Kick-off memo: swimming snake robot

Our locomotion group models how a lamprey's nerves produce its swimming wave. It needs a body to run those models on: a self-contained snake robot with a tail fin that swims by bending sideways. We build three a year for our own tank and pond experiments.

**Motion**
- Six driven joints, each reaching at least ±50° for tight turns.
- Each joint gives 0.25 N·m while swimming and 0.4 N·m in short bursts.
- The body wave runs at 1 Hz with joint swings of ±35°.
- Half an hour of steady swimming on a charge.

**Body**
- At most 900 mm long, 45 mm wide and 65 mm high, so that it turns in our narrow flume.
- At most 1.4 kg. It floats upright with its back at the surface.

**Water**
- IP68. It works at the surface and ducks to half a metre.
- It may go from a warm bank into water 30 K colder within half a minute.
- A leak in one section must not reach the next.

**Use**
- An operator sets speed and heading by radio.
- An overhead camera must read the body's shape, joint by joint, at dusk.
- On dry ground the robot must notice obstacles ahead on either side. Sight under water is welcome but not required.
- A hand at the body must be able to stop every joint without opening anything. A fault in that stop must not leave a joint that cannot be stopped.
- Sections are opened and exchanged on the bank, with no screws to undo.

**Supply**
- Batteries of 3.7 V nominal, which our pond rules allow.
- Charging happens with the body closed, from our existing 24 V supply, limited to 1 A.

The maker is a small prototype workshop that assembles by hand. It has no vacuum-casting plant, so housings can't be cast that way.

**Design reasoning**

I start with the joint. A 1 Hz wave of ±35° peaks at 2π × 35 = 220°/s. Drag is greatest where the swing is fastest, so I want 0.25 N·m at that speed and 0.4 N·m in bursts. All the axes are upright, so no joint carries the body's weight while it swims.

**One body or seven**

A central battery is the obvious layout, but at 3.7 V it loses. Six motors drawing 1.2 A make 7.2 A, and at a 2 A limit 12 A, all of it through the first joint. I give every section its own cell, so the only supply current that crosses a joint is 1 A for charging. The body becomes a head, six equal driven modules and a tail piece with a fin.

Each module carries its joint under its round nose. An arm from the section ahead reaches into a step in that nose. Six wires run along the arm and down the joint's hollow shaft, where ±60° only twists them. A cable outside would snag and need two more seals per joint.

**Turning a joint inside 65 mm**

I choose a coreless 3 V motor, 17 mm across and 25.4 mm long with its encoder. It gives 4.2 mN·m at 1.2 A and 6.9 mN·m at 2 A. I allow 60% efficiency, so 0.4 N·m needs a ratio of at least 400 / (6.9 × 0.6) = 97. Three stages of 12 to 60 teeth give 125:1. That makes 0.32 N·m rated, 0.5 N·m peak and 8200 / 125 = 66 rpm, or 390°/s, unloaded.

Two stages would need about 11:1 each. A 134-tooth wheel of module 0.4 is 54 mm across, wider than the whole body may be. A planetary head is about as long as the motor. Stacked upright with the 13 mm arm, that makes some 64 mm and leaves no room for covers. So the spur gears lie flat and low, between two laminate plates. The motor stands behind the joint, 36 mm from its axis.

At 0.5 N·m the last wheel's teeth carry 0.5 / 0.012 = 42 N. With module 0.3 the same teeth would carry 56 N on a smaller tooth, so the last stage gets module 0.4 and a face of 3.5 mm. The wheels are 42CrMo4 at 30 HRC and the pinions hardened 420 stainless. I estimate 650 MPa on the last flanks at 0.32 N·m, against 770 MPa endurance. Stress goes with the root of torque, so 0.4 N·m gives about 730 MPa.

The output wheel runs on its own hubs in two 8 × 12 mm ball bearings. The lower one sees about 30 N from the teeth, small beside the few hundred it can carry. The gearbox is therefore complete, and can be run on the bench before it goes into a hull.

The shaft is brass, 7 mm with a 3 mm bore, and a 5.2 mm hexagon drives it. At 0.5 N·m the hexagon sees about 21 MPa in shear. The shaft's head is moulded into the rubber arm, which cushions knocks. The arm's plug goes into the section ahead, and a wire staple holds it.

These pieces set the pitch. The motor ends 44.5 mm behind the axis, a bay for plugs follows, and the socket for the next arm ends at 75 mm. The next nose needs 20 mm of radius and a 2 mm gap, which makes 97 mm.

**Closing without screws**

I print the housings in PA12, mill the seal faces and seal the surface with paint. Milling from solid would mean undercutting behind the inward rims at both ends of each hull. Three robots a year suit printing.

Disc magnets close the covers. A pair pulls 8.5 N, so the five pairs of a bottom cover give 42 N. A solid rubber cord asks roughly half a newton per millimetre, over 100 N on this rim. A 2 mm silicone sponge cord, squeezed by 30%, asks about 15 N. Each module's top cover has four pairs, and two more outside its seal to keep its nose down.

The net 27 N over 31 cm² means that 8 to 9 kPa inside would lift a bottom cover. So each section breathes through a membrane above the waterline. A module holds about 100 cm³ of air, and 30 K shrinks it by 10 ml. Over half a minute that is 20 ml/min. A disc rated 100 ml/min at 7 kPa passes it at 1.4 kPa.

A greased O-ring seals each shaft. Potting round the wires in each arm keeps a leak in its own section.

**What the body shows and sees**

Each module has one light over its joint axis and another 57 mm behind, so a camera reads both the bend and the heading. The head has one. Behind a dark visor the head carries infrared lamps and receivers. The lamps shine through ducts under the sensor board, and foam closes these off from the receivers.

A magnet held to the head switches a latching reed contact, which feeds an enable line to every module. The line must be live for a joint to run.

That contact alone, stuck closed, would leave every joint deaf to the magnet. So each module has a latching contact of its own, 2 mm under the top of its raised back and just behind the motor. Held there, the magnet cuts that module's motor off even while the line is live. The contact lies square across the body's middle, where the cover magnets on the two sides should cancel.

**Building and opening it**

The gearbox goes into the hull from below. The arm's two small plugs drop through seal, wheel and nut ahead of the shaft, and the nut is tightened. The boards slide into slots. Then each arm is pushed into the section ahead and its staple dropped in. The top cover's ribs hold staple and boards down, and the bottom covers close last. To exchange a section I lift covers by fingernail notches, unplug the leads and draw the staples. The leads to the covers have slack, so a cover can lie beside the hull.

**Check against the brief**

- Length, width, height: met, at 778, 40 and 58 mm against 900, 45 and 65, over the fin and the rear light windows.
- Mass: met at 1.22 of 1.4 kg by estimate; to be weighed.
- Floating upright: to be tested. Fully under water the body displaces about 1.36 litres; afloat it draws 48 mm, so its back stands at most 10 mm out of the water. A 54 g brass weight trims the head, which has no drive. The metacentric height is only about 2.5 mm, so trim matters.
- Six joints, ±50°: met. Each is driven to ±60°, and the hull stops the arm at about 65°.
- Torque: met by calculation for the motor, 0.32 and 0.5 N·m against 0.25 and 0.4; not shown for the gears. At 0.4 N·m the last flanks come within about 5% of their endurance value, and my estimate takes the load as even across the face. Their life, bursts included, has to be worked out without that, and may call for a wider last wheel. The rubber arm's grip on the shaft's head is to be tested. At 0.5 N·m the last flanks pass their endurance value, so the motor board lets more than 1.6 A through for one second in ten at most. At 1.6 A the joint gives 0.42 N·m, and the flanks see about 740 MPa.
- Wave: to be tested. A 2.83 W motor stalls near 4 × 2.83 / 859 = 13 mN·m, which leaves about 290°/s at 0.25 N·m against 220.
- Half an hour: to be tested. The motor averages about 0.6 A and the logic takes 0.3 A, so 600 mAh lasts about 40 minutes.
- Batteries: met, one 3.7 V cell per section.
- IP68: missed as designed. I design for half a metre, where 5 kPa presses the covers shut. IP68 means more, which I don't claim: at least the 1 m of IPX7, for longer than its half hour. Covers and seals must be worked out and tested for that, which may cost thicker walls.
- Ducking: missed. The joints only bend the body sideways, and 1.36 litres against 1.22 kg leave 0.14 kg of lift. Must it dive by itself, for which it needs a drive that pulls it down against that lift, or may you push it under?
- 30 K drop, and leaks kept to one section: to be tested.
- Radio: to be tested, above all when the head ducks.
- Camera: met in layout, with a light on every joint; brightness to be tested.
- Obstacles on land: to be tested. In water the sensors reach only a few centimetres.
- Stop: to be tested. Behind a broken enable wire the joints go dead; those ahead of it still obey the magnet at the head. Where the line stays live, for instance because the head's contact sticks closed, the magnet stops each joint at its module's own contact, one after another. Only one of its poles opens a contact, and the other closes it. So the stop magnet needs a case that lets only the opening pole face the body, which isn't in the model yet. Whether the cover magnets or the motor's own magnet disturb these contacts has to be tested.
- No screws on the bank: met.
- Charging: met. Seven chargers at 0.3 A and 4.6 V take 9.7 W of the 24 W, before converter losses.
- No vacuum casting: met.

Two points on accuracy stay open. The rubber arm winds up by an estimated 5° at 0.32 N·m, which the encoder on the motor can't see. There is no absolute sensor either, so after each start the operator lays the body straight and zeroes it by radio. Is that close enough for your models, or must each joint get an angle sensor between its two sections?

The sealing for 1 m and the stop magnet's case aren't in the model that follows. I hold back its release for them, for the gears' life, and for your answers on ducking and accuracy.

design.py (build123d, millimetres) builds the pieces and their assembly, and ends with product, the parts list, where each made piece names the folder of its shop programs. Its other words: bodies: what moves as one, the first standing still; joins: how the copies of a body hold; joints: a tree, each at 0 in the pose drawn; couples: gears, screws, belts and cables; cables: drawn only; order: each copy with the way it comes from, and how far; show: about six seconds of the product at work; yearly: how many are made in a year; spec: the ratings, loads, sizes and flows of such a product; drives: what moves each axis; balances: it walks, flies, swims or balances. Part 1 of 2:

FILE: design.py
"""A swimming snake robot: a head, six driven modules and a tail fin.

Each link has a frame of its own: x toward the tail, z up from the belly, the origin on the axis under its nose.
"""

import math
from collections import defaultdict, namedtuple

from build123d import *


# The chain
PITCH = 97
HEADING = -8
BENDS = (29, 13, 7, -6, -35, -35)
SWING = 60  # each joint's travel to either side

WIDTH = 40
BACK = 75
CORNER = 8
HEAD_NOSE = -2
BELLY = 5
BELLY_EDGE = 4
DECK = 40
RIDGE = ((-21, 52.5), (35, 54.5), (76, 53.5))
RIDGE_EDGE = 7
HEAD_RIDGE = ((-23, 51), (40, 55.5), (76, 54.5))
HEAD_EDGE = 5
HUMP_X, HUMP_LENGTH, HUMP_WIDTH, HUMP_TOP = 43, 56, 31, 57.5
HUMP_FOOT, HUMP_SLOPE, HUMP_EDGE, HUMP_BLEND = 52.5, 4, 4, 1.5
DISH_L, DISH_W, DISH_Z, DISH_BLEND = 30, 24, 54.2, 0.8
VISOR_FOOT, VISOR_END, VISOR_T = 22, 5, 1
WALL = 2
RIM, RIM_T = 4.5, 2.6
LIP_L, LIP_T, LIP_H, LIP_PLAY = 7, 1.2, 1.5, 0.3
PRINT_PLAY = 0.5  # wherever a face stays as printed
LEAD_IN = 0.4
NAIL_DEPTH, NAIL_H = 1, 1.6  # notches in the hull's rear corners, outside the cords, to lift the covers by

# The step in the hull's nose, in which the link swings
STEP_Z, STEP_R = 26, 13
CHEEK = 62  # the cheeks stop the link at about 65 degrees
NOSE_RELIEF = 2  # the top cover stands clear of the link as this sags or twists

# Closure: disc magnets 5 x 3 of grade N52, all north up so that their fields cancel at the reed contacts, and a sponge cord squeezed by 30%.
# A jig holds each magnet just under the seal face while its glue sets, so the rims meet and the magnets never do.
# A pair pulls 8.5 N; the cord pushes back with 11 N on a top cover and 15 N on a bottom cover
MAGNET_D, MAGNET_H, GLUE_PLAY, POCKET_H, MAGNET_SINK = 5, 3, 0.1, 3.2, 0.05
BOSS_R, BOSS_H = 3.7, 4.2
MAGNET_Y, MAGNET_XS = 13, (20.5, 67)
CHEEK_MAGNETS = ((11, -16), (11, 16))  # with these, a top cover's nose stays down under a lift of 20 N
SPONGE, GROOVE_W, GROOVE_DEPTH, GROOVE_IN = 2, 1.6, 1.4, 2.2  # the flanks pinch the cord by 0.2 to 0.6, so it stays in a cover that is held groove down

# Lights: x, and the window's seat
Light = namedtuple("Light", "x seat")
LIGHTS = (Light(0, 52.7), Light(57, 56))
HEAD_LIGHT = Light(51, 53)
WINDOW_D, HEAD_WINDOW_D = 6, 10
WINDOW_RIM, WINDOW_CROWN, STEM_D, STEM_H = 1.2, 0.8, 4, 2
LIGHT_Z, LIGHT_BOARD, LIGHT_T, LED_ROOM_D, LED_ROOM_H = 49.5, 12, 0.8, 8, 1.4
PEG_D, PEG_HOLE, PEG_AT = 1.2, 1.6, ((-4.3, -4.3), (-4.3, 4.3))
STRIP_W, STRIP_END, STRIP_SOCKET_X, STRIP_SCREW_X, STRIP_PEG_X = 9, 3, 47.5, 32, 52  # one strip carries both lights of a module

VENT_D, VENT_X, VENT_Y, VENT_SEAT = 8, 13, -13, 53.8
VENT_T, VENT_BORE = 0.3, 2.5  # a membrane, through which the head breathes

# Each module breathes through a black membrane on the back of its hump, 5 above the waterline. Cooling by 30 K in half a minute
# draws 20 ml/min through it, at 1.4 kPa; warming is slower, and it takes 8 kPa to lift a bottom cover
BREATHER_D, BREATHER_X, BREATHER_Z, BREATHER_TILT, BREATHER_BORE = 5, 69.4, 53.7, 45, 1.8

# Link and its plug
EYE_R, LINK_GAP = 12, 0.5
PLUG_W, PLUG_H, PLUG_L, PLUG_Z, PLUG_PLAY = 18, 10, 11.5, 32, 0.1
PLUG_UPPER_R, PLUG_LOWER_R = 3.5, 6  # unlike corners, so that it fits one way up only
BEAD_H, BEAD_W, BEAD_AT = 0.4, 1, (2, 4.8)
CHANNEL_D, POTTING_L = 2.8, 28
WIRE_D, THIN_WIRE_D, WIRE_SPREAD = 0.6, 0.4, 0.8
LINK_CORES = (("red", WIRE_D), ("yellow", THIN_WIRE_D), ("black", WIRE_D), ("green", THIN_WIRE_D), ("black", WIRE_D), ("blue", THIN_WIRE_D))
STAPLE_D, STAPLE_X, STAPLE_Y, STAPLE_R, STAPLE_TOP, STAPLE_L = 2, 67, 5, 3, 42, 17
STAPLE_PLAY, STAPLE_GRIP = 0.2, 0.2

# Gear train: three stages of 12 to 60 teeth, 125:1, in steel. Teeth, bushes and the shaft's O-ring get a synthetic PTFE grease.
# At the rated torque the last stage's flanks see 650 MPa and the second's 590; quenched and tempered 42CrMo4 endures 770
PINION_TEETH, WHEEL_TEETH, SHIFT, BACKLASH = 12, 60, 0.3, 0.02
FINE, COARSE = 0.3, 0.4
STAGE = WHEEL_TEETH // PINION_TEETH
SLOW_X = COARSE * (PINION_TEETH + WHEEL_TEETH) / 2
FAST_X = SLOW_X + FINE * (PINION_TEETH + WHEEL_TEETH) / 2
MOTOR_X = FAST_X + FINE * (PINION_TEETH + WHEEL_TEETH) / 2
WHEEL_W, OUTPUT_W, PINION_W = 1.8, 3.5, 3
OUTPUT_Z, SLOW_WHEEL_Z, FAST_WHEEL_Z, PINION_Z, FAST_TEETH_Z = 10.5, 14.3, 16.4, 15.7, 14.1
JOURNAL_D, ARBOR_D, END_PLAY, RUN_PLAY, SEAT_PLAY, PRESS = 2, 2.5, 0.1, 0.04, 0.02, 0.03

# Gearbox frame
PLATE_T, LOWER_Z, UPPER_Z = 1.5, 8, 19
BOX_FLOOR, BOX_TOP = LOWER_Z + PLATE_T, UPPER_Z + PLATE_T
PLATE_HALF, LOBE_R, PLATE_BLEND, LOWER_END = 8.5, 3.3, 2, 29
PILLARS = [(x, side * 11.8) for x in (9.5, 28) for side in (-1, 1)]
PILLAR_D, SPIGOT_D, SPIGOT_H, SPIGOT_END_D, PILLAR_BORE = 4.5, 3.2, PLATE_T, 3, 2.2
BUSH_FLANGE_D, BUSH_FLANGE_T = 4.4, 0.5
POST_D, INSERT_D, INSERT_H, INSERT_HOLE = 6.4, 3, 3, 4
BOX_SHIFT, BOX_DROP = 3.3, 1.25
CLIP_X, CLIP_Y, CLIP_L, CLIP_W, CLIP_H, CLIP_ROOM, CLIP_SLIT, CLIP_PEGS = 16, 4.5, 8, 4.4, 3.4, (2.2, 1.4), 0.5, (-2.5, 2.5)
CUP_R, CUP_T, CUP_FRONT, CUP_BACK, CUP_PEGS, PEG_H = 8.3, 1.2, 6.5, 4, ((5.5, -2.5), (5.5, 2.5)), 1.3

# The output wheel runs on its own hubs, in flanged bearings MF128ZZ above and MF128 below
Bearing = namedtuple("Bearing", "width flange_d flange_t")
UPPER_BEARING, LOWER_BEARING = Bearing(3.5, 13.6, 0.8), Bearing(2.5, 13.2, 0.6)
HUB_D, COLLAR_D, BEARING_D, SHIELD_D, SHIELD_SINK = 8, 9, 12, 10.8, 0.2
UPPER_BEARING_Z = UPPER_Z - UPPER_BEARING.flange_t
COLLAR_FOOT, COLLAR_TOP = BOX_FLOOR + LOWER_BEARING.flange_t, UPPER_BEARING_Z - END_PLAY
HUB_FOOT, HUB_TOP = COLLAR_FOOT - LOWER_BEARING.width - END_PLAY, UPPER_BEARING_Z + 3
WEB_HOLES, WEB_HOLE_D, WEB_HOLE_R = 6, 4, 7.6

# Output shaft: thread, hexagon and ledge pass the fitted O-ring 7 x 1.5 without touching it, and a ramp opens it
SHAFT_D, SHAFT_END_D, SHAFT_PLAY, THREAD_PITCH, HEX, HEX_LEAD, LEDGE_D, RAMP = 7, 5, 0.01, 0.5, 5.2, 1.5, 6.3, 15
SHAFT_HEAD_D, SHAFT_HEAD_Z, SHAFT_HEAD_H, SLOT_W, SLOT_Z = 12, 28, 7, 5, 29.6
NUT_FLATS, NUT_H = 7, 2
SHAFT_FOOT, HEX_FOOT, SHAFT_TOP = HUB_FOOT - NUT_H - 0.2, HUB_FOOT + 3 * THREAD_PITCH, SHAFT_HEAD_Z + SHAFT_HEAD_H
RAMP_TOP = HUB_TOP + (SHAFT_D - SHAFT_PLAY - LEDGE_D) / 2 / math.tan(math.radians(RAMP))
BORE_D, SLEEVE_BORE, BELL_R, WELL_D, WELL_DEPTH = 3, 2.5, 0.9, 14, 0.5
CORD, GLAND_RING_T, GLAND_PLAY, GLAND_D, GLAND_H, GLAND_BOSS_D, GLAND_MOUTH = 1.5, 0.9, 0.1, 9.5, 2, 16, 7.4
GLAND_Z = UPPER_BEARING_Z + UPPER_BEARING.width + GLAND_RING_T + GLAND_PLAY

# Motor 1724 with its encoder: a pilot of 6, and M1.6 holes on a circle of 10. Its shaft is ordered short, and ends inside the pinion
MOTOR_D, MOTOR_L, MOTOR_PILOT_D, MOTOR_PILOT_H, MOTOR_SHAFT_D, MOTOR_SHAFT_L = 17, 25.4, 6, 1, 1.5, 4.7
MOTOR_HOLES, MOTOR_THREAD_L, MOTOR_CLEAR_D, MOTOR_FLAT = ((0, -5), (0, 5)), 2.2, 1.8, 0.58
MOTOR_SPOT_D, MOTOR_SPOT_H = 3.4, 0.2

# Boards, their guides, and the x of their sockets. Every plug goes in along its board: from above at the upper edge, which stands out of the deck,
# or from the belly at the lower edge's inner face, in the open bay behind the motor
BOARD_L, BOARD_H, BOARD_T, BOARD_X, BOARD_Y, BOARD_Z = 32, 28, 1, 47, 9.7, 30
NOTCH_L, NOTCH_H, BOARD_PLAY, GUIDE_T, GUIDE_GRIP = 2, 6, PRINT_PLAY / 2, 2.7, 1.2
BOARD_FOOT, BOARD_TOP = BOARD_Z - BOARD_H / 2, BOARD_Z + BOARD_H / 2
GUIDE_LIP_TOP = 30  # the rear guides' inner lips end here, under the widest part of the link's socket
SOCKET_X = {"supply in": 36.4, "link out": 45, "bus in": 54, "flat": 54, "motor": 40, "strip": 51, "stop": 46, "light": 58, "reed": 40, "aerial": 34,
            "drive out": 46, "drive in": 47, "cell": 56, "leak": 56}
LEAK_L, LEAK_W, LEAK_T, LEAK_X, LEAK_SOCKET_Y = 18, 17, 0.8, 20, -4.5
HOOK_XS, HOOK_L, HOOK_T, HOOK_ROOM = (36, 51), 3, 1, 1.6
SENSOR_R, SENSOR_FRONT, SENSOR_BACK, SENSOR_Z, SENSOR_SCREWS = 14.8, -10.8, 16, 27, ((11, -11), (11, 11))
EYE_ANGLE, EYE_W, EYE_FOOT, EYE_TOP = 48, 18, 29.5, 35.5
LAMP_OUT, LAMP_AFT, DUCT_W, DUCT_H, DUCT_WALL = 7, -2.5, 3.5, 3, 1.5
FOAM_T, FOAM_GAP, EDGE_FOAM_L = 1, 0.7, 24
TAPPING_PILOT, TAPPING_CLEAR, SENSOR_POST_H = 1.7, 2.4, 5.5
REED_D, REED_L, REED_X, REED_Z, AERIAL_Z = 3, 16, 33, 52, 36
STOP_X, STOP_Z = 48, HUMP_TOP - WALL  # each module's own reed contact, under the top of its hump

# Cell 802530 with its protection circuit behind it, on foam tape, and the head's trim weight
CELL_L, CELL_W, CELL_H, CELL_X, TAPE_T = 30, 25, 8, 47.5, 0.5
GUARD_L, GUARD_W, GUARD_H = 2, 18, 4
TRIM_W, TRIM_H, TRIM_X = 20, 16, -0.5

# Tail
TAIL_L, TAIL_ROOT_W, TAIL_TIP_W, TAIL_FOOT, TAIL_TOP = 28, 24, 7, 10, 42
FIN_T, FIN_SLOT, FIN_ROOT, FIN_L, FIN_H, FIN_Z = 1, 1.1, 14, 85, 54, 27
FIN_SCREWS, FIN_SCREW_FLAT, FIN_HOLE = ((21, 19), (21, 33)), 7, 3.4
TAIL_CORD, TAIL_GROOVE_W, TAIL_GROOVE_DEPTH, TAIL_GROOVE_X = 1.2, 1.7, 0.85, 3
JACK_X, JACK_D, JACK_DEPTH, JACK_COLLAR_D, JACK_COLLAR_H, JACK_NOSE_H = 7, 5, 6, 8, 1.5, 3.5

UP = (Align.CENTER, Align.CENTER, Align.MIN)
DOWN = (Align.CENTER, Align.CENTER, Align.MAX)
SIDES = (-1, 1)


# ---------------------------------------------------------------- outlines

def level(z):
    return Plane.XY.offset(z)


def plan(nose=0, inset=0):
    """A link from above: a round nose and a square back."""
    with BuildSketch() as outline:
        with Locations((nose, 0)):
            Rectangle(BACK - nose - inset, WIDTH - 2 * inset, align=(Align.MIN, Align.CENTER))
            fillet(outline.vertices().group_by(Axis.X)[-1], CORNER - inset)
            Circle(WIDTH / 2 - inset)
    return outline.sketch


def hatch(inset=0):
    """The top of a module's hull, behind the step."""
    with BuildSketch() as outline:
        with Locations(((STEP_R + BACK) / 2, 0)):
            RectangleRounded(BACK - STEP_R - 2 * inset, WIDTH - 2 * inset, CORNER - inset)
    return outline.sketch


def magnet_spots(nose=None):
    """Two magnets on each side, and one in the nose where the opening reaches it."""
    return [(x, side * MAGNET_Y) for x in MAGNET_XS for side in SIDES] + ([] if nose is None else [(nose - MAGNET_Y, 0)])


def top_pockets(nose):
    """A module's top cover has two more magnets, on the cheeks."""
    return magnet_spots(nose) + (list(CHEEK_MAGNETS) if nose is None else [])


def step():
    """The room in which the link swings, between the two cheeks."""
    touch = Vector(0, STEP_R).rotate(Axis.Z, -CHEEK)
    far = touch + Vector(-WIDTH, 0).rotate(Axis.Z, -CHEEK)
    with BuildSketch() as outline:
        Polygon((touch.X, touch.Y), (far.X, far.Y), (-WIDTH, 0), (far.X, -far.Y), (touch.X, -touch.Y), align=None)
        Circle(STEP_R)
    return outline.sketch


def rim_line(nose, inset):
    """The edge of an opening, set in: the hatch, or a whole link."""
    return hatch(inset) if nose is None else plan(nose, inset)


def mouth(nose=None):
    """The opening inside a rim, less the magnets' bosses."""
    with BuildSketch() as opening:
        add(rim_line(nose, RIM))
        with Locations(*magnet_spots(nose)):
            Circle(BOSS_R, mode=Mode.SUBTRACT)
    return opening.sketch


def groove(nose=None):
    with BuildSketch() as ring:
        add(rim_line(nose, GROOVE_IN - GROOVE_W / 2))
        add(rim_line(nose, GROOVE_IN + GROOVE_W / 2), mode=Mode.SUBTRACT)
    return ring.sketch


def plug_section(x, grow=0):
    """The plug's section across the body at x, about z = 0."""
    with BuildSketch(Plane.YZ.offset(x)) as section:
        Rectangle(PLUG_W + 2 * grow, PLUG_H + 2 * grow)
        fillet(section.vertices().group_by(Axis.Y)[0], PLUG_LOWER_R + grow)
        fillet(section.vertices().group_by(Axis.Y)[-1], PLUG_UPPER_R + grow)
    return section.sketch


def sensor_outline():
    with BuildSketch() as outline:
        with Locations((HEAD_NOSE, 0)):
            Circle(SENSOR_R)
            Rectangle(SENSOR_BACK - HEAD_NOSE, 2 * SENSOR_R, align=(Align.MIN, Align.CENTER))
        with Locations((SENSOR_FRONT, 0)):
            Rectangle(WIDTH, WIDTH, align=(Align.MAX, Align.CENTER), mode=Mode.SUBTRACT)
    return outline.sketch


def eye_place(side, out, aft):
    """A place before the centre of the head's nose, with x along one eye's line of sight."""
    return Pos(X=HEAD_NOSE) * Rot(Z=180 - side * EYE_ANGLE) * Pos(out, -side * aft)


def core_offset(i, count, d, spread):
    """Where a core lies in a bundle: on a ring where this stands, and in two layers where it lies."""
    return Vector(spread, 0, d / 2 * (-1) ** i).rotate(Axis.Z, 360 * i / count)


def tip_radius(module, count):
    return module * (count / 2 + 1 + (SHIFT if count == PINION_TEETH else -SHIFT))


def teeth(module, count):
    """Involute teeth of 20 degrees, the first along +x; pinions are shifted out and wheels in."""
    pressure = math.radians(20)
    shift = SHIFT if count == PINION_TEETH else -SHIFT
    base, tip = module * count / 2 * math.cos(pressure), tip_radius(module, count)
    root = tip - 2.25 * module
    start = max(base, root)

    def flank(radius):
        roll = math.acos(min(base / radius, 1))
        thick = (math.pi / 2 + 2 * shift * math.tan(pressure) - BACKLASH / module) / count
        return math.degrees(thick + math.tan(pressure) - pressure - math.tan(roll) + roll)

    def polar(radius, angle):
        return Vector(radius, 0).rotate(Axis.Z, angle)

    with BuildSketch() as wheel:
        with BuildLine():
            for middle in (360 * i / count for i in range(count)):
                for side in SIDES:
                    ThreePointArc(*[polar(r, middle + side * flank(r)) for r in (start, (start + tip) / 2, tip)])
                    if root < start:
                        Line(*[polar(r, middle + side * flank(start)) for r in (root, start)])
                ThreePointArc(*[polar(tip, middle + i * flank(tip)) for i in (-1, 0, 1)])
                ThreePointArc(*[polar(root, middle + a) for a in (flank(start), 180 / count, 360 / count - flank(start))])
        make_face()
    return wheel.sketch


def turned(*corners):
    """A solid of revolution about z, from the corners (diameter, z) of its half section."""
    with BuildPart() as piece:
        with BuildSketch(Plane.XZ):
            Polygon(*[(d / 2, z) for d, z in corners], align=None)
        revolve(axis=Axis.Z)
    return piece.part


# ---------------------------------------------------------------- hulls

def hull_fittings():
    """What every hull has inside: the link's socket and the guides of two boards."""
    front, rear = BOARD_X - BOARD_L / 2, BOARD_X + BOARD_L / 2
    inner = BOARD_Y - GUIDE_GRIP
    with BuildPart() as fittings:
        extrude(Pos(Z=PLUG_Z) * plug_section(BACK - PLUG_L, WALL), PLUG_L - WALL / 2)
        for x, foot in ((front + GUIDE_GRIP - GUIDE_T / 2, BOX_TOP + PRINT_PLAY), (rear - GUIDE_GRIP + GUIDE_T / 2, BOARD_FOOT - WALL)):
            with BuildSketch(level(foot)):
                with Locations((x, 0)):
                    Rectangle(GUIDE_T, WIDTH - WALL)
                    Rectangle(GUIDE_T, 2 * inner, mode=Mode.SUBTRACT)
            extrude(amount=DECK - RIM_T - foot)
    return fittings.part


def hull_cuts(nose, top_nose):
    """What is cut from every hull: the socket, the staple's holes, the boards' slots, the magnets' pockets and the nail notches."""
    with BuildPart() as cuts:
        extrude(Pos(Z=PLUG_Z) * plug_section(BACK - PLUG_L - WALL), PLUG_L + WALL)
        loft([Pos(Z=PLUG_Z) * plug_section(BACK - LEAD_IN), Pos(Z=PLUG_Z) * plug_section(BACK, LEAD_IN)])
        with Locations(*[(STAPLE_X, side * STAPLE_Y, PLUG_Z) for side in SIDES]):
            Cylinder((STAPLE_D + STAPLE_PLAY) / 2, PLUG_H + 3 * WALL)
        for side in SIDES:
            y, thick = side * (BOARD_Y + BOARD_T / 2), BOARD_T + 2 * BOARD_PLAY
            with Locations((BOARD_X, y, BOARD_FOOT + NOTCH_H)):
                Box(BOARD_L + 2 * BOARD_PLAY, thick, BOARD_H, align=UP)
            with Locations((BOARD_X + NOTCH_L / 2, y, BOARD_FOOT)):
                Box(BOARD_L - NOTCH_L + 2 * BOARD_PLAY, thick, NOTCH_H, align=UP)
        # beside the socket, the two rear slots are open to each other
        with Locations((BOARD_X + BOARD_L / 2 + BOARD_PLAY, 0, GUIDE_LIP_TOP)):
            Box(GUIDE_T, 2 * BOARD_Y, DECK - GUIDE_LIP_TOP, align=(Align.MAX, Align.CENTER, Align.MIN))
        with Locations(*[(x, y, BELLY) for x, y in magnet_spots(nose)]):
            Cylinder((MAGNET_D + GLUE_PLAY) / 2, POCKET_H, align=UP)
        with Locations(*[(x, y, DECK) for x, y in top_pockets(top_nose)]):
            Cylinder((MAGNET_D + GLUE_PLAY) / 2, POCKET_H, align=DOWN)
        with BuildSketch(level(BELLY), level(DECK - NAIL_H)):
            with Locations(*[(BACK, side * WIDTH / 2) for side in SIDES]):
                Rectangle(2 * CORNER, 2 * CORNER)
            add(plan(nose, NAIL_DEPTH), mode=Mode.SUBTRACT)
        extrude(amount=NAIL_H)
    return cuts.part


def hull_shell(nose, top_nose):
    """A tube with a rim and magnet bosses at both ends."""
    with BuildPart() as shell:
        extrude(level(BELLY) * plan(nose), DECK - BELLY)
        extrude(level(BELLY + RIM_T) * plan(nose, WALL), STEP_Z - WALL - BELLY - RIM_T, mode=Mode.SUBTRACT)
        extrude(level(STEP_Z - WALL) * rim_line(top_nose, WALL), DECK - RIM_T - STEP_Z + WALL, mode=Mode.SUBTRACT)
        extrude(level(BELLY) * mouth(nose), RIM_T, mode=Mode.SUBTRACT)
        extrude(level(DECK - RIM_T) * mouth(top_nose), RIM_T, mode=Mode.SUBTRACT)
        with Locations(*[(x, y, BELLY + RIM_T) for x, y in magnet_spots(nose)], *[(x, y, DECK - BOSS_H) for x, y in magnet_spots(top_nose)]):
            Cylinder(BOSS_R - GLUE_PLAY, BOSS_H - RIM_T, align=UP)
        add(hull_fittings())
    return shell.part


def make_hull():
    with BuildPart() as hull:
        add(hull_shell(0, None))
        extrude(level(STEP_Z) * step(), DECK - STEP_Z, mode=Mode.SUBTRACT)
        # gland boss and the gearbox's posts, webbed to the walls
        with BuildSketch(level(BOX_TOP)):
            Circle(GLAND_BOSS_D / 2)
            with Locations(*PILLARS):
                Circle(POST_D / 2)
        extrude(amount=STEP_Z - BOX_TOP)
        with BuildSketch(level(BOX_TOP + PRINT_PLAY)):
            for x, y in PILLARS:
                with Locations((x, math.copysign((abs(y) + WIDTH / 2 - WALL / 2) / 2, y))):
                    Rectangle(WALL, WIDTH / 2 - WALL / 2 - abs(y))
        extrude(amount=STEP_Z - BOX_TOP - PRINT_PLAY)
        with Locations(*[(x, y, BOX_TOP) for x, y in PILLARS]):
            Cylinder(INSERT_D / 2, INSERT_HOLE, align=UP, mode=Mode.SUBTRACT)
        # bearing pilot, O-ring gland and the shaft's way out
        add(turned((0, BOX_TOP), (BEARING_D + 2 * RUN_PLAY + 0.4, BOX_TOP), (BEARING_D + RUN_PLAY, BOX_TOP + 0.2), (BEARING_D + RUN_PLAY, GLAND_Z),
                   (GLAND_D + 0.4, GLAND_Z), (GLAND_D, GLAND_Z + 0.2), (GLAND_D, GLAND_Z + GLAND_H), (GLAND_MOUTH, GLAND_Z + GLAND_H),
                   (GLAND_MOUTH, STEP_Z - LEAD_IN), (GLAND_MOUTH + 2 * LEAD_IN, STEP_Z), (0, STEP_Z)), mode=Mode.SUBTRACT)
        add(hull_cuts(0, None), mode=Mode.SUBTRACT)
    return hull.part


def visor_band(outer, inner, end=VISOR_END):
    """A strip round the head's nose, between two insets."""
    with BuildSketch() as band:
        add(plan(HEAD_NOSE, outer))
        add(plan(HEAD_NOSE, inner), mode=Mode.SUBTRACT)
        with Locations((end, 0)):
            Rectangle(WIDTH, 2 * WIDTH, align=(Align.MAX, Align.CENTER), mode=Mode.INTERSECT)
    return band.sketch


def lamp_ducts(grow=0):
    """From behind each infrared lamp, along its line of sight and out through the nose."""
    with BuildSketch() as ducts:
        with Locations(*[eye_place(side, LAMP_OUT - DUCT_WALL - grow, LAMP_AFT) for side in SIDES]):
            Rectangle(WIDTH / 2, DUCT_W + 2 * grow, align=(Align.MIN, Align.CENTER))
    return ducts.sketch


def duct_walls():
    with BuildSketch() as walls:
        add(lamp_ducts(DUCT_WALL))
        add(plan(HEAD_NOSE, WALL), mode=Mode.INTERSECT)
    return walls.sketch


def behind_roofs():
    """Where the ducts have no roof of their own, and the sensor board and its foam close them."""
    with BuildSketch() as room:
        with Locations((SENSOR_FRONT - FOAM_GAP, 0)):
            Rectangle(WIDTH, WIDTH, align=(Align.MIN, Align.CENTER))
    return room.sketch


def make_head_hull():
    with BuildPart() as hull:
        add(hull_shell(HEAD_NOSE, HEAD_NOSE))
        # rebate for the visor, with a thicker wall behind it
        extrude(level(VISOR_FOOT - WALL) * visor_band(WALL - LEAD_IN, WALL + VISOR_T, VISOR_END + WALL), DECK - RIM_T - VISOR_FOOT + WALL)
        extrude(level(VISOR_FOOT) * visor_band(-1, VISOR_T), DECK - VISOR_FOOT, mode=Mode.SUBTRACT)
        # Each lamp shines under the sensor board, in a duct that runs up to the visor. Black foam under the board and along its edge closes the duct,
        # so that none of its light reaches a receiver inside the head. The ducts are painted matt black.
        duct_foot = SENSOR_Z - DUCT_H
        extrude(level(duct_foot - DUCT_WALL) * duct_walls(), EYE_FOOT - duct_foot + DUCT_WALL)
        extrude(level(SENSOR_Z - FOAM_GAP) * (duct_walls() & behind_roofs()), EYE_FOOT - SENSOR_Z + FOAM_GAP, mode=Mode.SUBTRACT)
        extrude(level(duct_foot) * lamp_ducts(), DUCT_H, mode=Mode.SUBTRACT)
        # the receivers' eyes, above the board
        for side in SIDES:
            with BuildSketch(Plane(eye_place(side, 0, 0) * Pos(Z=(EYE_FOOT + EYE_TOP) / 2) * Plane.YZ.location)):
                RectangleRounded(EYE_W, EYE_TOP - EYE_FOOT, WALL)
            extrude(amount=WIDTH, mode=Mode.SUBTRACT)
        # posts of the sensor board
        with BuildSketch(level(SENSOR_Z)):
            for x, y in SENSOR_SCREWS:
                with Locations((x, y)):
                    Circle(POST_D / 2)
                with Locations((x, math.copysign((abs(y) + WIDTH / 2 - WALL / 2) / 2, y))):
                    Rectangle(WALL, WIDTH / 2 - WALL / 2 - abs(y))
            with Locations(*SENSOR_SCREWS):
                Circle(TAPPING_PILOT / 2, mode=Mode.SUBTRACT)
        extrude(amount=-SENSOR_POST_H)
        add(hull_cuts(HEAD_NOSE, HEAD_NOSE), mode=Mode.SUBTRACT)
    return hull.part


def make_duct_gasket():
    """Lies on the ducts' walls; the sensor board squeezes it by 30%."""
    with BuildPart() as gasket:
        with BuildSketch():
            add(duct_walls())
            add(behind_roofs(), mode=Mode.INTERSECT)
            add(lamp_ducts(), mode=Mode.SUBTRACT)
        extrude(amount=FOAM_T)
    return gasket.part


def make_edge_gasket():
    """Stands on the duct gasket, between the ducts' roofs and the sensor board's edge, which squeezes it by 30%."""
    with BuildPart() as gasket:
        with BuildSketch():
            Rectangle(EDGE_FOAM_L, EYE_FOOT - SENSOR_Z, align=(Align.CENTER, Align.MIN))
        extrude(amount=FOAM_T)
    return gasket.part


def make_visor():
    with BuildPart() as visor:
        extrude(visor_band(0, VISOR_T, VISOR_END - PRINT_PLAY), DECK - VISOR_FOOT - PRINT_PLAY)
    return visor.part


# ---------------------------------------------------------------- covers

def arch(nose, ridge, edge, inset=0):
    """A top cover's body: the link's outline under a roof that arches along it."""
    foot = DECK + (RIM_T if inset else 0)
    with BuildPart() as body:
        extrude(level(foot) * plan(nose, inset), HUMP_TOP - foot)
        with BuildSketch(Plane.XZ):
            with BuildLine():
                roof = ThreePointArc(*[(x, z - inset) for x, z in ridge])
                Polyline(roof @ 1, (ridge[-1][0], DECK), (ridge[0][0], DECK), roof @ 0)
            make_face()
        extrude(amount=WIDTH, both=True, mode=Mode.INTERSECT)
        fillet(body.faces().sort_by(Axis.Z)[-1].edges(), edge - inset)
    return body.part


def hump(inset=0):
    """The raised back over the motor."""
    with BuildPart() as back:
        for z, less in ((HUMP_FOOT - inset, 0), (HUMP_TOP - inset, HUMP_SLOPE)):
            with BuildSketch(level(z)):
                with Locations((HUMP_X, 0)):
                    SlotOverall(HUMP_LENGTH - 2 * (less + inset / 2), HUMP_WIDTH - 2 * (less + inset / 2))
        loft()
        fillet(back.edges().group_by(Axis.Z)[-1], HUMP_EDGE - inset)
    return back.part


def lips(z, way):
    """Four lips that locate a cover between the magnets' bosses."""
    length = MAGNET_XS[1] - MAGNET_XS[0] - 2 * (BOSS_R + LIP_PLAY)
    outer = WIDTH / 2 - RIM - LIP_PLAY
    with BuildPart() as tabs:
        with BuildSketch(Plane.YZ.offset(sum(MAGNET_XS) / 2)):
            Polygon((outer - LIP_T, z - way * RIM_T), (outer + 2 * LIP_PLAY, z - way * RIM_T), (outer + 2 * LIP_PLAY, z), (outer, z),
                    (outer, z + way * (LIP_H - LEAD_IN)), (outer - LEAD_IN, z + way * LIP_H), (outer - LIP_T, z + way * LIP_H), align=None)
            mirror(about=Plane.YZ)
        extrude(amount=length / 2, both=True)
        with Locations((sum(MAGNET_XS) / 2, 0, z)):
            Box(length - 2 * LIP_L, WIDTH, 4 * RIM_T, mode=Mode.SUBTRACT)
    return tabs.part


def light_pad(light):
    """The pad under the roof against which an LED's board lies."""
    with BuildPart() as pad:
        with BuildSketch(level(LIGHT_Z)):
            with Locations((light.x, 0)):
                RectangleRounded(LIGHT_BOARD, LIGHT_BOARD, 1)
        extrude(amount=light.seat - LIGHT_Z - LIP_PLAY)
    return pad.part


def light_hole(light, window_d):
    """The window's seat, the hole for its stem, and the room for the LED."""
    top, room = light.seat + 2 * WALL, LIGHT_Z + LED_ROOM_H
    return Pos(X=light.x) * turned((0, LIGHT_Z), (LED_ROOM_D, LIGHT_Z), (LED_ROOM_D, room), (STEM_D + PRINT_PLAY, room),
                                   (STEM_D + PRINT_PLAY, light.seat), (window_d + PRINT_PLAY, light.seat), (window_d + PRINT_PLAY, top), (0, top))


def lid(outside, room, nose, lights):
    """A top cover from its outside and its room: rim, groove, lips, magnets, board keepers and lights."""
    with BuildPart() as cover:
        add(outside)
        add(room, mode=Mode.SUBTRACT)
        extrude(level(DECK) * mouth(nose), RIM_T, mode=Mode.SUBTRACT)
        with Locations(*[(x, y, DECK + RIM_T) for x, y in magnet_spots(nose)]):
            Cylinder(BOSS_R - GLUE_PLAY, BOSS_H - RIM_T, align=UP)
        with Locations(*[(x, y, DECK) for x, y in top_pockets(nose)]):
            Cylinder((MAGNET_D + GLUE_PLAY) / 2, POCKET_H, align=UP, mode=Mode.SUBTRACT)
        extrude(level(DECK) * groove(nose), GROOVE_DEPTH, mode=Mode.SUBTRACT)
        add(lips(DECK, -1))
        add(keepers(outside))
        for light, window_d in lights:
            add(light_pad(light))
            add(light_hole(light, window_d), mode=Mode.SUBTRACT)
    return cover.part


def keepers(outside):
    """Four ribs keep the boards down in their slots, and a fifth the staple in its holes."""
    with BuildPart() as ribs:
        with BuildSketch(level(BOARD_TOP + PRINT_PLAY)):
            with Locations(*[(BOARD_X + end * (BOARD_L - GUIDE_GRIP) / 2, side * (BOARD_Y + BOARD_T / 2)) for end in SIDES for side in SIDES]):
                Rectangle(WALL, 2 * WALL)
        extrude(amount=HUMP_TOP - BOARD_TOP)
        with Locations((STAPLE_X, 0, STAPLE_TOP + STAPLE_D / 2 + PRINT_PLAY)):
            Box(WALL, 2 * WALL, HUMP_TOP - STAPLE_TOP, align=UP)
        add(Pos(Z=-WALL / 2) * outside, mode=Mode.INTERSECT)
    return ribs.part


def module_back():
    with BuildPart() as back:
        add(arch(0, RIDGE, RIDGE_EDGE))
        add(hump())
        fillet(back.edges(Select.NEW), HUMP_BLEND)
    return back.part


BREATHER = Pos(BREATHER_X, 0, BREATHER_Z) * Rot(Y=BREATHER_TILT)


def make_top_cover():
    with BuildPart() as room:
        add(arch(0, RIDGE, RIDGE_EDGE, WALL))
        add(hump(WALL))
        # the nose's raised floor, and the bosses of the cheeks' magnets
        with Locations((STEP_R + WALL, 0, DECK)):
            Box(WIDTH, WIDTH, NOSE_RELIEF + WALL, align=(Align.MAX, Align.CENTER, Align.MIN), mode=Mode.SUBTRACT)
        with Locations(*[(x, y, DECK) for x, y in CHEEK_MAGNETS]):
            Cylinder(BOSS_R, POCKET_H + WALL, align=UP, mode=Mode.SUBTRACT)
    with BuildPart() as cover:
        add(lid(module_back(), room.part, None, [(light, WINDOW_D) for light in LIGHTS]))
        extrude(level(DECK) * step(), NOSE_RELIEF, mode=Mode.SUBTRACT)
        # post and peg of the light strip
        with Locations((STRIP_SCREW_X, 0, LIGHT_Z)):
            Cylinder(POST_D / 2, HUMP_TOP - WALL / 2 - LIGHT_Z, align=UP)
            Cylinder(TAPPING_PILOT / 2, HUMP_TOP - LIGHT_Z - WALL + LIP_PLAY, align=UP, mode=Mode.SUBTRACT)
        with Locations((STRIP_PEG_X, 0, LIGHT_Z)):
            Cylinder(PEG_D / 2, LIGHT_T + LEAD_IN, align=DOWN)
        # boss, seat and bore of the breather
        with Locations(BREATHER):
            Cylinder(BREATHER_D / 2 + 3 * PRINT_PLAY, WALL, align=DOWN)
            Cylinder((BREATHER_D + PRINT_PLAY) / 2, 2 * WALL, align=UP, mode=Mode.SUBTRACT)
        with Locations(BREATHER.position):
            Cylinder(BREATHER_BORE / 2, 4 * WALL, mode=Mode.SUBTRACT)
    return cover.part


def dish(grow=0):
    """The oval recess round the head's light, with a rim of 45 degrees."""
    with BuildPart() as recess:
        for rise in (0, HUMP_TOP - DISH_Z + grow):
            with BuildSketch(level(DISH_Z - grow + rise)):
                with Locations((HEAD_LIGHT.x, 0)):
                    SlotOverall(DISH_L + grow + 2 * rise, DISH_W + grow + 2 * rise)
        loft()
    return recess.part


def head_back():
    with BuildPart() as back:
        add(arch(HEAD_NOSE, HEAD_RIDGE, HEAD_EDGE))
        add(dish(), mode=Mode.SUBTRACT)
        floor = back.faces().filter_by(Plane.XY).sort_by(Axis.Z)[-1]
        fillet(back.edges(Select.NEW) + floor.edges(), DISH_BLEND)
    return back.part


def make_head_cover():
    with BuildPart() as cover:
        add(lid(head_back(), arch(HEAD_NOSE, HEAD_RIDGE, HEAD_EDGE, WALL) - dish(WALL), HEAD_NOSE, [(HEAD_LIGHT, HEAD_WINDOW_D)]))
        # pegs of the light board
        with Locations(*[(HEAD_LIGHT.x - x, y, LIGHT_Z) for x, y in PEG_AT]):
            Cylinder(PEG_D / 2, LIGHT_T + LEAD_IN, align=DOWN)
        # pad for the reed contact
        with Locations((REED_X, 0, REED_Z)):
            Box(REED_D + WALL, REED_L, WALL, align=UP)
        # boss and seat of the vent
        with Locations((VENT_X, VENT_Y, VENT_SEAT)):
            Cylinder(VENT_D / 2 + PRINT_PLAY, WALL, align=DOWN)
            Cylinder((VENT_D + PRINT_PLAY) / 2, 2 * WALL, align=UP, mode=Mode.SUBTRACT)
            Cylinder(VENT_BORE / 2, 2 * WALL, align=DOWN, mode=Mode.SUBTRACT)
    return cover.part


def tray(nose):
    """A bottom cover."""
    with BuildPart() as cover:
        extrude(plan(nose), BELLY)
        fillet(cover.edges().group_by(Axis.Z)[0], BELLY_EDGE)
        extrude(level(WALL) * mouth(nose), BELLY - WALL, mode=Mode.SUBTRACT)
        extrude(level(BELLY) * groove(nose), -GROOVE_DEPTH, mode=Mode.SUBTRACT)
        with Locations(*[(x, y, BELLY) for x, y in magnet_spots(nose)]):
            Cylinder((MAGNET_D + GLUE_PLAY) / 2, POCKET_H, align=DOWN, mode=Mode.SUBTRACT)
        add(lips(BELLY, 1))
        # two hooks keep the leak board's lead on the floor beside the cell, away from the gears
        with Locations(*[(x, -CELL_W / 2 - PRINT_PLAY, WALL + HOOK_ROOM) for x in HOOK_XS]):
            Box(HOOK_L, WIDTH / 2 - RIM - CELL_W / 2, HOOK_T, align=(Align.CENTER, Align.MAX, Align.MIN))
    return cover.part


def make_bottom_cover():
    with BuildPart() as cover:
        add(tray(0))
        # room for the wires' bend under the shaft
        with Locations((0, 0, WALL)):
            Cone(WELL_D / 2 - WALL, WELL_D / 2, WELL_DEPTH, align=DOWN, mode=Mode.SUBTRACT)
    return cover.part


def make_head_bottom_cover():
    return tray(HEAD_NOSE)


def window(d):
    """A domed light guide; z = 0 is its seat."""
    with BuildPart() as lens:
        with BuildSketch(Plane.XZ):
            with BuildLine():
                Polyline((0, WINDOW_RIM + WINDOW_CROWN), (0, -STEM_H), (STEM_D / 2 - 0.3, -STEM_H), (STEM_D / 2, 0.3 - STEM_H), (STEM_D / 2, 0), (d / 2, 0), (d / 2, WINDOW_RIM))
                TangentArc((0, WINDOW_RIM + WINDOW_CROWN), (d / 2, WINDOW_RIM), tangent=(1, 0))
            make_face()
        revolve(axis=Axis.Z)
    return lens.part


def make_light_window():
    return window(WINDOW_D)


def make_head_window():
    return window(HEAD_WINDOW_D)


# ---------------------------------------------------------------- link and output shaft

def wire_slot():
    """From the front of the shaft's head to its axis; the rubber in it is a key."""
    with BuildPart() as slot:
        with BuildSketch(level(SLOT_Z)):
            Circle(SLOT_W / 2)
            Rectangle(SHAFT_HEAD_D / 2, SLOT_W, align=(Align.MAX, Align.CENTER))
        extrude(amount=SHAFT_TOP - SLOT_Z)
    return slot.part


def make_link():
    """Moulded on the shaft's head, whose slot it fills; the origin is where the wire channel meets the axis."""
    foot, top = STEP_Z + LINK_GAP - PLUG_Z, DECK - LINK_GAP - PLUG_Z
    root = BACK - PITCH
    with BuildPart() as link:
        with BuildSketch(level(foot)):
            Circle(EYE_R)
            Rectangle(-root, 2 * EYE_R, align=(Align.MAX, Align.CENTER))
        extrude(amount=top - foot)
        fillet(link.edges().filter_by(Plane.XY).filter_by(lambda edge: edge.center().X > root + 1), 1)
        extrude(plug_section(root, -PLUG_PLAY), -PLUG_L)
        chamfer(link.edges().group_by(Axis.X)[0], 2 * LEAD_IN)
        for at in BEAD_AT:
            add(bead(root - at))
        with Locations(*[(STAPLE_X - PITCH, side * STAPLE_Y) for side in SIDES]):
            Cylinder((STAPLE_D - STAPLE_GRIP) / 2, 2 * PLUG_H, mode=Mode.SUBTRACT)
        with Locations((0, 0, SHAFT_HEAD_Z - PLUG_Z)):
            Cylinder(SHAFT_HEAD_D / 2, SHAFT_HEAD_H, align=UP, mode=Mode.SUBTRACT)
            Cylinder((SHAFT_D - SHAFT_PLAY) / 2, SHAFT_HEAD_H, align=DOWN, mode=Mode.SUBTRACT)
        add(Pos(Z=-PLUG_Z) * wire_slot())
        add(wire_way(), mode=Mode.SUBTRACT)
    return link.part


def wire_way():
    """Straight along the link into a dome, no wider than the shaft's bore, which steers the wires down into it."""
    with BuildPart() as way:
        add(domed_bore(PLUG_Z - SLOT_Z))
        with BuildSketch(Plane.YZ):
            Circle(CHANNEL_D / 2)
        extrude(amount=BACK - PITCH - PLUG_L)
    return way.part


def domed_bore(depth):
    """The shaft's bore, from this depth up to a half ball about the origin."""
    with BuildPart() as bore:
        with BuildSketch(Plane.XZ):
            with BuildLine():
                Polyline((0, BORE_D / 2), (0, -depth), (BORE_D / 2, -depth), (BORE_D / 2, 0))
                TangentArc((BORE_D / 2, 0), (0, BORE_D / 2), tangent=(0, 1))
            make_face()
        revolve(axis=Axis.Z)
    return bore.part


def make_potting():
    """Fills the link's channel round its six wires, so that each module is watertight by itself; the origin is the link's."""
    with BuildPart() as potting:
        with BuildSketch(Plane.YZ.offset(BACK - PITCH - PLUG_L)):
            Circle(CHANNEL_D / 2)
            for i, (_, d) in enumerate(LINK_CORES):
                at = core_offset(i, len(LINK_CORES), WIRE_D, WIRE_SPREAD)
                with Locations((at.Y, at.Z)):
                    Circle(d / 2, mode=Mode.SUBTRACT)
        extrude(amount=POTTING_L)
    return potting.part


def bead(x):
    """A sealing bead round the plug."""
    with BuildPart() as ring:
        extrude(plug_section(x, BEAD_H), BEAD_W / 2, both=True)
        fillet(ring.edges().filter_by(Plane.YZ), BEAD_W / 2 - 0.1)
    return ring.part


def make_output_shaft():
    journal, end = SHAFT_D - SHAFT_PLAY, SHAFT_END_D - SHAFT_PLAY
    with BuildPart() as shaft:
        add(turned((BORE_D + 2 * LEAD_IN, SHAFT_FOOT), (end - 0.6, SHAFT_FOOT), (end, SHAFT_FOOT + 0.3), (end, HEX_FOOT), (LEDGE_D, HEX_FOOT + HEX_LEAD), (LEDGE_D, HUB_TOP), (journal, RAMP_TOP),
                   (journal, SHAFT_HEAD_Z), (SHAFT_HEAD_D, SHAFT_HEAD_Z), (SHAFT_HEAD_D, SHAFT_TOP), (BORE_D, SHAFT_TOP), (BORE_D, SHAFT_FOOT + LEAD_IN)))
        # the hexagon that drives it; the nut draws the ledge above it onto the wheel's hub
        with BuildSketch(level(HEX_FOOT)):
            Circle(SHAFT_D)
            RegularPolygon((HEX - RUN_PLAY) / 2, 6, major_radius=False, mode=Mode.SUBTRACT)
        extrude(amount=HUB_TOP - HEX_FOOT, mode=Mode.SUBTRACT)
        # the wires' way in
        add(wire_slot(), mode=Mode.SUBTRACT)
    return shaft.part


def make_staple():
    with BuildPart() as staple:
        with BuildLine(Plane.YZ) as wire:
            FilletPolyline((-STAPLE_Y, -STAPLE_L), (-STAPLE_Y, 0), (STAPLE_Y, 0), (STAPLE_Y, -STAPLE_L), radius=STAPLE_R)
        with BuildSketch(level(-STAPLE_L)):
            with Locations((0, -STAPLE_Y)):
                Circle(STAPLE_D / 2)
        sweep(path=wire.line)
        chamfer(staple.edges().group_by(Axis.Z)[0], LEAD_IN)
    return staple.part


def make_gland_ring():
    """Shuts the O-ring in, and bears on the bearing's outer ring only."""
    d = BEARING_D - RUN_PLAY
    return turned((SHIELD_D, 0), (d, 0), (d, GLAND_RING_T - 0.2), (d - 0.4, GLAND_RING_T), (GLAND_MOUTH, GLAND_RING_T), (GLAND_MOUTH, SHIELD_SINK), (SHIELD_D, SHIELD_SINK))


# ---------------------------------------------------------------- gearbox

def plate_outline(end):
    """A spine from the output axis to x = end, with a lobe for each pillar."""
    with BuildSketch() as outline:
        Circle(PLATE_HALF)
        Rectangle(end, 2 * PLATE_HALF, align=(Align.MIN, Align.CENTER))
        if end == MOTOR_X:
            with Locations((end, 0)):
                Circle(PLATE_HALF)
        for x, y in PILLARS:
            with Locations((x, y)):
                Circle(LOBE_R)
            with Locations((x, (y + math.copysign(PLATE_HALF - WALL, y)) / 2)):
                Rectangle(2 * LOBE_R, abs(y) - PLATE_HALF + WALL)
        corners = [v for v in outline.vertices() if abs(abs(v.Y) - PLATE_HALF) < 0.01 and any(abs(abs(v.X - x) - LOBE_R) < 0.01 for x, _ in PILLARS)]
        fillet(corners, PLATE_BLEND)
    return outline.sketch


def gear_plate(end):
    with BuildPart() as plate:
        extrude(plate_outline(end), PLATE_T)
        with Locations((0, 0, PLATE_T)):
            Hole((BEARING_D + SEAT_PLAY) / 2)
            with Locations(*PILLARS, (SLOW_X, 0), (FAST_X, 0)):
                Hole(SPIGOT_D / 2)
    return plate.part


def make_lower_plate():
    with BuildPart() as plate:
        add(gear_plate(PILLARS[-1][0] + LOBE_R))
        # a bay for the wires
        with BuildSketch():
            with Locations((LOWER_END, 0)):
                RectangleRounded(4 * LOBE_R, 2 * PLATE_HALF - WALL, PLATE_BLEND, align=(Align.MIN, Align.CENTER))
        extrude(amount=PLATE_T, mode=Mode.SUBTRACT)
        with Locations(*[(CLIP_X + x, CLIP_Y, PLATE_T) for x in CLIP_PEGS]):
            Hole(PEG_HOLE / 2)
    return plate.part


def make_wire_clip():
    """Holds the link's wires up under the lower plate, clear of the bottom cover; they are laid in through the slit, and twist along the shaft's bore."""
    with BuildPart() as clip:
        with BuildSketch(Plane.YZ):
            with Locations((0, -CLIP_H / 2)):
                RectangleRounded(CLIP_W, CLIP_H, LEAD_IN)
                RectangleRounded(*CLIP_ROOM, LEAD_IN, mode=Mode.SUBTRACT)
                Rectangle(CLIP_SLIT, CLIP_H, align=(Align.CENTER, Align.MAX), mode=Mode.SUBTRACT)
        extrude(amount=CLIP_L / 2, both=True)
        with Locations(*[(x, 0) for x in CLIP_PEGS]):
            Cylinder(PEG_D / 2, PEG_H, align=UP)
    return clip.part


def make_pinion_guard():
    """A cup under the upper plate, which keeps cell, leads and fingers off the motor's pinion and its mesh; the origin is on the motor's axis."""
    depth = UPPER_Z - PINION_Z + PRINT_PLAY
    with BuildPart() as cup:
        Cylinder(CUP_R, depth + CUP_T, align=DOWN)
        with BuildSketch():
            Circle(CUP_R - CUP_T)
            with Locations((CUP_BACK, 0)):
                Rectangle(CUP_R, 2 * CUP_R, align=(Align.MIN, Align.CENTER), mode=Mode.SUBTRACT)
        extrude(amount=-depth, mode=Mode.SUBTRACT)
        # open to the fast wheel, and to the motor's screws
        with Locations((FAST_X - MOTOR_X, 0)):
            Cylinder(tip_radius(FINE, WHEEL_TEETH) + 2 * PRINT_PLAY, depth, align=DOWN, mode=Mode.SUBTRACT)
        with Locations((-CUP_FRONT, 0)):
            Box(CUP_R, 2 * CUP_R, depth + CUP_T, align=(Align.MAX, Align.CENTER, Align.MAX), mode=Mode.SUBTRACT)
        with Locations(*MOTOR_HOLES):
            Cylinder(MOTOR_SPOT_D / 2, depth + CUP_T, align=DOWN, mode=Mode.SUBTRACT)
        with Locations(*CUP_PEGS):
            Cylinder(PEG_D / 2, PEG_H, align=UP)
    return cup.part


def make_upper_plate():
    """The motor stands on the face z = 0."""
    with BuildPart() as plate:
        add(gear_plate(MOTOR_X))
        with Locations((MOTOR_X, 0, PLATE_T)):
            Hole((MOTOR_PILOT_D + SEAT_PLAY) / 2)
            with Locations(*MOTOR_HOLES):
                CounterBoreHole(MOTOR_CLEAR_D / 2, MOTOR_SPOT_D / 2, MOTOR_SPOT_H)
            with Locations(*CUP_PEGS):
                Hole(PEG_HOLE / 2)
    return plate.part


def make_pillar():
    """Its spigots reach right through the plates, so the screw (0.15 N m) clamps it against the insert's face and pulls on no plastic."""
    length, spigot = UPPER_Z - BOX_FLOOR, SPIGOT_D - SEAT_PLAY
    return turned((PILLAR_BORE, -SPIGOT_H), (SPIGOT_END_D, -SPIGOT_H), (spigot, 0.3 - SPIGOT_H), (spigot, 0), (PILLAR_D, 0), (PILLAR_D, length), (spigot, length),
                  (spigot, length + SPIGOT_H - 0.3), (SPIGOT_END_D, length + SPIGOT_H), (PILLAR_BORE, length + SPIGOT_H))


def make_bush():
    seat = SPIGOT_D - SEAT_PLAY
    return turned((JOURNAL_D, -PLATE_T), (seat - 0.4, -PLATE_T), (seat, 0.3 - PLATE_T), (seat, 0), (BUSH_FLANGE_D, 0), (BUSH_FLANGE_D, BUSH_FLANGE_T),
                  (JOURNAL_D + 0.3, BUSH_FLANGE_T), (JOURNAL_D, BUSH_FLANGE_T - 0.15))

ARBOR_FOOT, ARBOR_TOP = BOX_FLOOR + BUSH_FLANGE_T + END_PLAY / 2, UPPER_Z - BUSH_FLANGE_T - END_PLAY / 2


def arbor(module, teeth_foot, teeth_top):
    """A pinion cut on its shaft, with a seat for a wheel above the teeth."""
    journal, seat, foot, top = JOURNAL_D - RUN_PLAY, ARBOR_D + PRESS, LOWER_Z + END_PLAY, BOX_TOP - END_PLAY
    with BuildPart() as shaft:
        add(turned((0, foot), (journal - 0.6, foot), (journal, foot + 0.3), (journal, ARBOR_FOOT), (seat, ARBOR_FOOT), (seat, ARBOR_TOP),
                   (journal, ARBOR_TOP), (journal, top - 0.3), (journal - 0.6, top), (0, top)))
        extrude(level(teeth_foot) * teeth(module, PINION_TEETH), teeth_top - teeth_foot)
    return shaft.part


def make_slow_arbor():
    return arbor(COARSE, OUTPUT_Z - END_PLAY, SLOW_WHEEL_Z)


def make_fast_arbor():
    return arbor(FINE, FAST_TEETH_Z, FAST_WHEEL_Z)


def make_wheel():
    with BuildPart() as wheel:
        extrude(teeth(FINE, WHEEL_TEETH), WHEEL_W)
        with Locations((0, 0, WHEEL_W)):
            CounterSinkHole(ARBOR_D / 2, ARBOR_D / 2 + 0.2, counter_sink_angle=90)
    return wheel.part


def flatted(grow=0):
    """The motor shaft's end, with its flat."""
    with BuildSketch() as section:
        Circle(MOTOR_SHAFT_D / 2 + grow)
        with Locations((MOTOR_FLAT + grow, 0)):
            Rectangle(MOTOR_SHAFT_D, MOTOR_SHAFT_D, align=(Align.MIN, Align.CENTER), mode=Mode.SUBTRACT)
    return section.sketch


def make_motor_pinion():
    with BuildPart() as pinion:
        extrude(teeth(FINE, PINION_TEETH), PINION_W)
        extrude(flatted(RUN_PLAY / 2), PINION_W, mode=Mode.SUBTRACT)
        with Locations((0, 0, PINION_W)):
            Cone(0, MOTOR_SHAFT_D / 2 + 0.2, MOTOR_SHAFT_D / 2 + 0.2, align=DOWN, mode=Mode.SUBTRACT)
    return pinion.part


def make_output_wheel():
    """Its hubs run in the gearbox's bearings, and the link's shaft plugs into its hexagon."""
    hub = HUB_D - SHAFT_PLAY
    with BuildPart() as wheel:
        add(turned((0, HUB_FOOT), (hub - 0.6, HUB_FOOT), (hub, HUB_FOOT + 0.3), (hub, COLLAR_FOOT), (COLLAR_D, COLLAR_FOOT), (COLLAR_D, COLLAR_TOP),
                   (hub, COLLAR_TOP), (hub, HUB_TOP - 0.3), (hub - 0.6, HUB_TOP), (0, HUB_TOP)))
        with BuildSketch(level(OUTPUT_Z)):
            add(teeth(COARSE, WHEEL_TEETH))
            with PolarLocations(WEB_HOLE_R, WEB_HOLES):
                Circle(WEB_HOLE_D / 2, mode=Mode.SUBTRACT)
        extrude(amount=OUTPUT_W)
        with BuildSketch(level(HUB_FOOT)):
            RegularPolygon(HEX / 2, 6, major_radius=False)
        extrude(amount=HUB_TOP - HUB_FOOT, mode=Mode.SUBTRACT)
        with Locations((0, 0, HUB_TOP)):
            Cone(0, HEX / 2 + 0.2, HEX / 2 + 0.2, align=DOWN, mode=Mode.SUBTRACT)
    return wheel.part


# ---------------------------------------------------------------- boards

def slot_board(hand):
    """A board that stands in the guides, with a notch at its front lower corner."""
    with BuildPart() as board:
        with BuildSketch() as outline:
            Rectangle(BOARD_L, BOARD_H)
            with Locations((hand * BOARD_L / 2, -BOARD_H / 2)):
                RectangleRounded(2 * NOTCH_L, 2 * NOTCH_H, 1, mode=Mode.SUBTRACT)
        extrude(outline.sketch, BOARD_T)
    return board.part


def make_power_board():
    return slot_board(1)


def make_motor_board():
    return slot_board(-1)


def make_gait_board():
    return slot_board(-1)


def make_leak_board():
    with BuildPart() as board:
        with BuildSketch():
            RectangleRounded(LEAK_L, LEAK_W, 1)
        extrude(amount=LEAK_T)
    return board.part


def make_light_board():
    """Its LED is on the underside, which is turned to the window."""
    with BuildPart() as board:
        with BuildSketch():
            RectangleRounded(LIGHT_BOARD, LIGHT_BOARD, 1)
            with Locations(*PEG_AT):
                Circle(PEG_HOLE / 2, mode=Mode.SUBTRACT)
        extrude(amount=LIGHT_T)
    return board.part


def make_light_strip():
    """Both LEDs of a module are on its underside, which is turned to the windows."""
    front, rear = LIGHTS
    with BuildPart() as board:
        with BuildSketch():
            with Locations(((front.x + rear.x) / 2, 0)):
                RectangleRounded(rear.x - front.x + 2 * STRIP_END, STRIP_W, 1)
            with Locations((STRIP_SCREW_X, 0)):
                Circle(TAPPING_CLEAR / 2, mode=Mode.SUBTRACT)
            with Locations((STRIP_PEG_X, 0)):
                Circle(PEG_HOLE / 2, mode=Mode.SUBTRACT)
        extrude(amount=LIGHT_T)
    return board.part


def make_sensor_board():
    with BuildPart() as board:
        with BuildSketch():
            add(sensor_outline())
            with Locations(*SENSOR_SCREWS):
                Circle(TAPPING_CLEAR / 2, mode=Mode.SUBTRACT)
        extrude(amount=BOARD_T)
    return board.part


def make_cell_tape():
    with BuildPart() as tape:
        with BuildSketch():
            RectangleRounded(CELL_L - 2 * WALL, CELL_W - 2 * WALL, WALL)
        extrude(amount=TAPE_T)
    return tape.part


def make_trim_weight():
    with BuildPart() as weight:
        Box(TRIM_W, TRIM_W, TRIM_H, align=UP)
    return weight.part


# ---------------------------------------------------------------- tail

def make_tail_block():
    """Plugs into the last module, and holds the fin and the charging socket; x = 0 is the hull's back."""
    middle, height = (TAIL_FOOT + TAIL_TOP) / 2, TAIL_TOP - TAIL_FOOT
    with BuildPart() as block:
        with BuildSketch(level(TAIL_FOOT)):
            with BuildLine():
                flank = Spline((0, TAIL_ROOT_W / 2), (FIN_ROOT + 2, FIN_SCREW_FLAT / 2), tangents=((1, -0.2), (1, 0)))
                Polyline(flank @ 1, (TAIL_L, TAIL_TIP_W / 2), (TAIL_L, 0))
                Line((0, 0), flank @ 0)
                mirror(about=Plane.XZ)
            make_face()
        extrude(amount=height)
        with BuildSketch(Plane.XZ):
            with Locations((0, middle)):
                RectangleRounded(2 * TAIL_L, height, CORNER)
        extrude(amount=TAIL_ROOT_W, both=True, mode=Mode.INTERSECT)
        fillet(block.edges().filter_by(lambda edge: abs(edge.center().Y) > 1 and edge.center().X > 1 and not (edge.geom_type == GeomType.LINE and edge.length > height - 1)), 1)
        # plug, with the groove of its O-ring
        extrude(Pos(Z=PLUG_Z) * plug_section(0, -PLUG_PLAY), -PLUG_L)
        chamfer(block.edges().group_by(Axis.X)[0], 2 * LEAD_IN)
        ring = plug_section(-TAIL_GROOVE_X, 1) - plug_section(-TAIL_GROOVE_X, -PLUG_PLAY - TAIL_GROOVE_DEPTH)
        extrude(Pos(Z=PLUG_Z) * ring, TAIL_GROOVE_W / 2, both=True, mode=Mode.SUBTRACT)
        with Locations(*[(STAPLE_X - BACK, side * STAPLE_Y, PLUG_Z) for side in SIDES]):
            Cylinder((STAPLE_D + STAPLE_PLAY) / 2, 2 * PLUG_H, mode=Mode.SUBTRACT)
        # the charging wires' way
        with BuildSketch(Plane.YZ.offset(JACK_X)):
            with Locations((0, PLUG_Z)):
                Circle(CHANNEL_D / 2)
        extrude(amount=-JACK_X - PLUG_L, mode=Mode.SUBTRACT)
        with Locations((JACK_X, 0, TAIL_TOP)):
            Hole((JACK_D + GLUE_PLAY) / 2, TAIL_TOP - PLUG_Z + WALL)
        # the fin's slot and screws
        with Locations((FIN_ROOT, 0, middle)):
            Box(TAIL_L, FIN_SLOT, 2 * height, align=(Align.MIN, Align.CENTER, Align.CENTER), mode=Mode.SUBTRACT)
        with BuildSketch(Plane.XZ):
            with Locations(*FIN_SCREWS):
                Circle(FIN_HOLE / 2)
        extrude(amount=TAIL_ROOT_W, both=True, mode=Mode.SUBTRACT)
    return block.part


def fin_outline():
    """In the tail block's x and z."""
    root, end = FIN_ROOT + PRINT_PLAY, FIN_ROOT + FIN_L
    with BuildSketch() as outline:
        Polygon((root, TAIL_FOOT), (TAIL_L, TAIL_FOOT), (end, FIN_Z - FIN_H / 2), (end, FIN_Z + FIN_H / 2), (TAIL_L, TAIL_TOP), (root, TAIL_TOP), align=None)
        fillet(outline.vertices().group_by(Axis.X)[-1], FIN_H / 3)
    return outline.sketch


def make_fin():
    with BuildPart() as fin:
        extrude(fin_outline(), FIN_T)
        with Locations(*[(x, z, FIN_T) for x, z in FIN_SCREWS]):
            Hole(FIN_HOLE / 2)
    return fin.part


# ---------------------------------------------------------------- bought parts

def make_magnet():
    with BuildPart() as magnet:
        Cylinder(MAGNET_D / 2, MAGNET_H, align=UP)
        chamfer(magnet.edges().filter_by(GeomType.CIRCLE), 0.15)
    return magnet.part


def cord_ring(path, d):
    """A cord or O-ring as it lies along a closed line."""
    with BuildPart() as ring:
        with BuildSketch(Plane(path @ 0, z_dir=path % 0)):
            Circle(d / 2)
        sweep(path=path)
    return ring.part


def make_cover_seal(nose):
    return cord_ring(rim_line(nose, GROOVE_IN).wire(), SPONGE)


def make_tail_seal():
    return cord_ring(plug_section(0, TAIL_CORD / 2 - PLUG_PLAY - TAIL_GROOVE_DEPTH).wire(), TAIL_CORD)


def make_shaft_seal():
    with BuildPart() as ring:
        Torus((SHAFT_D + CORD) / 2, CORD / 2)
    return ring.part
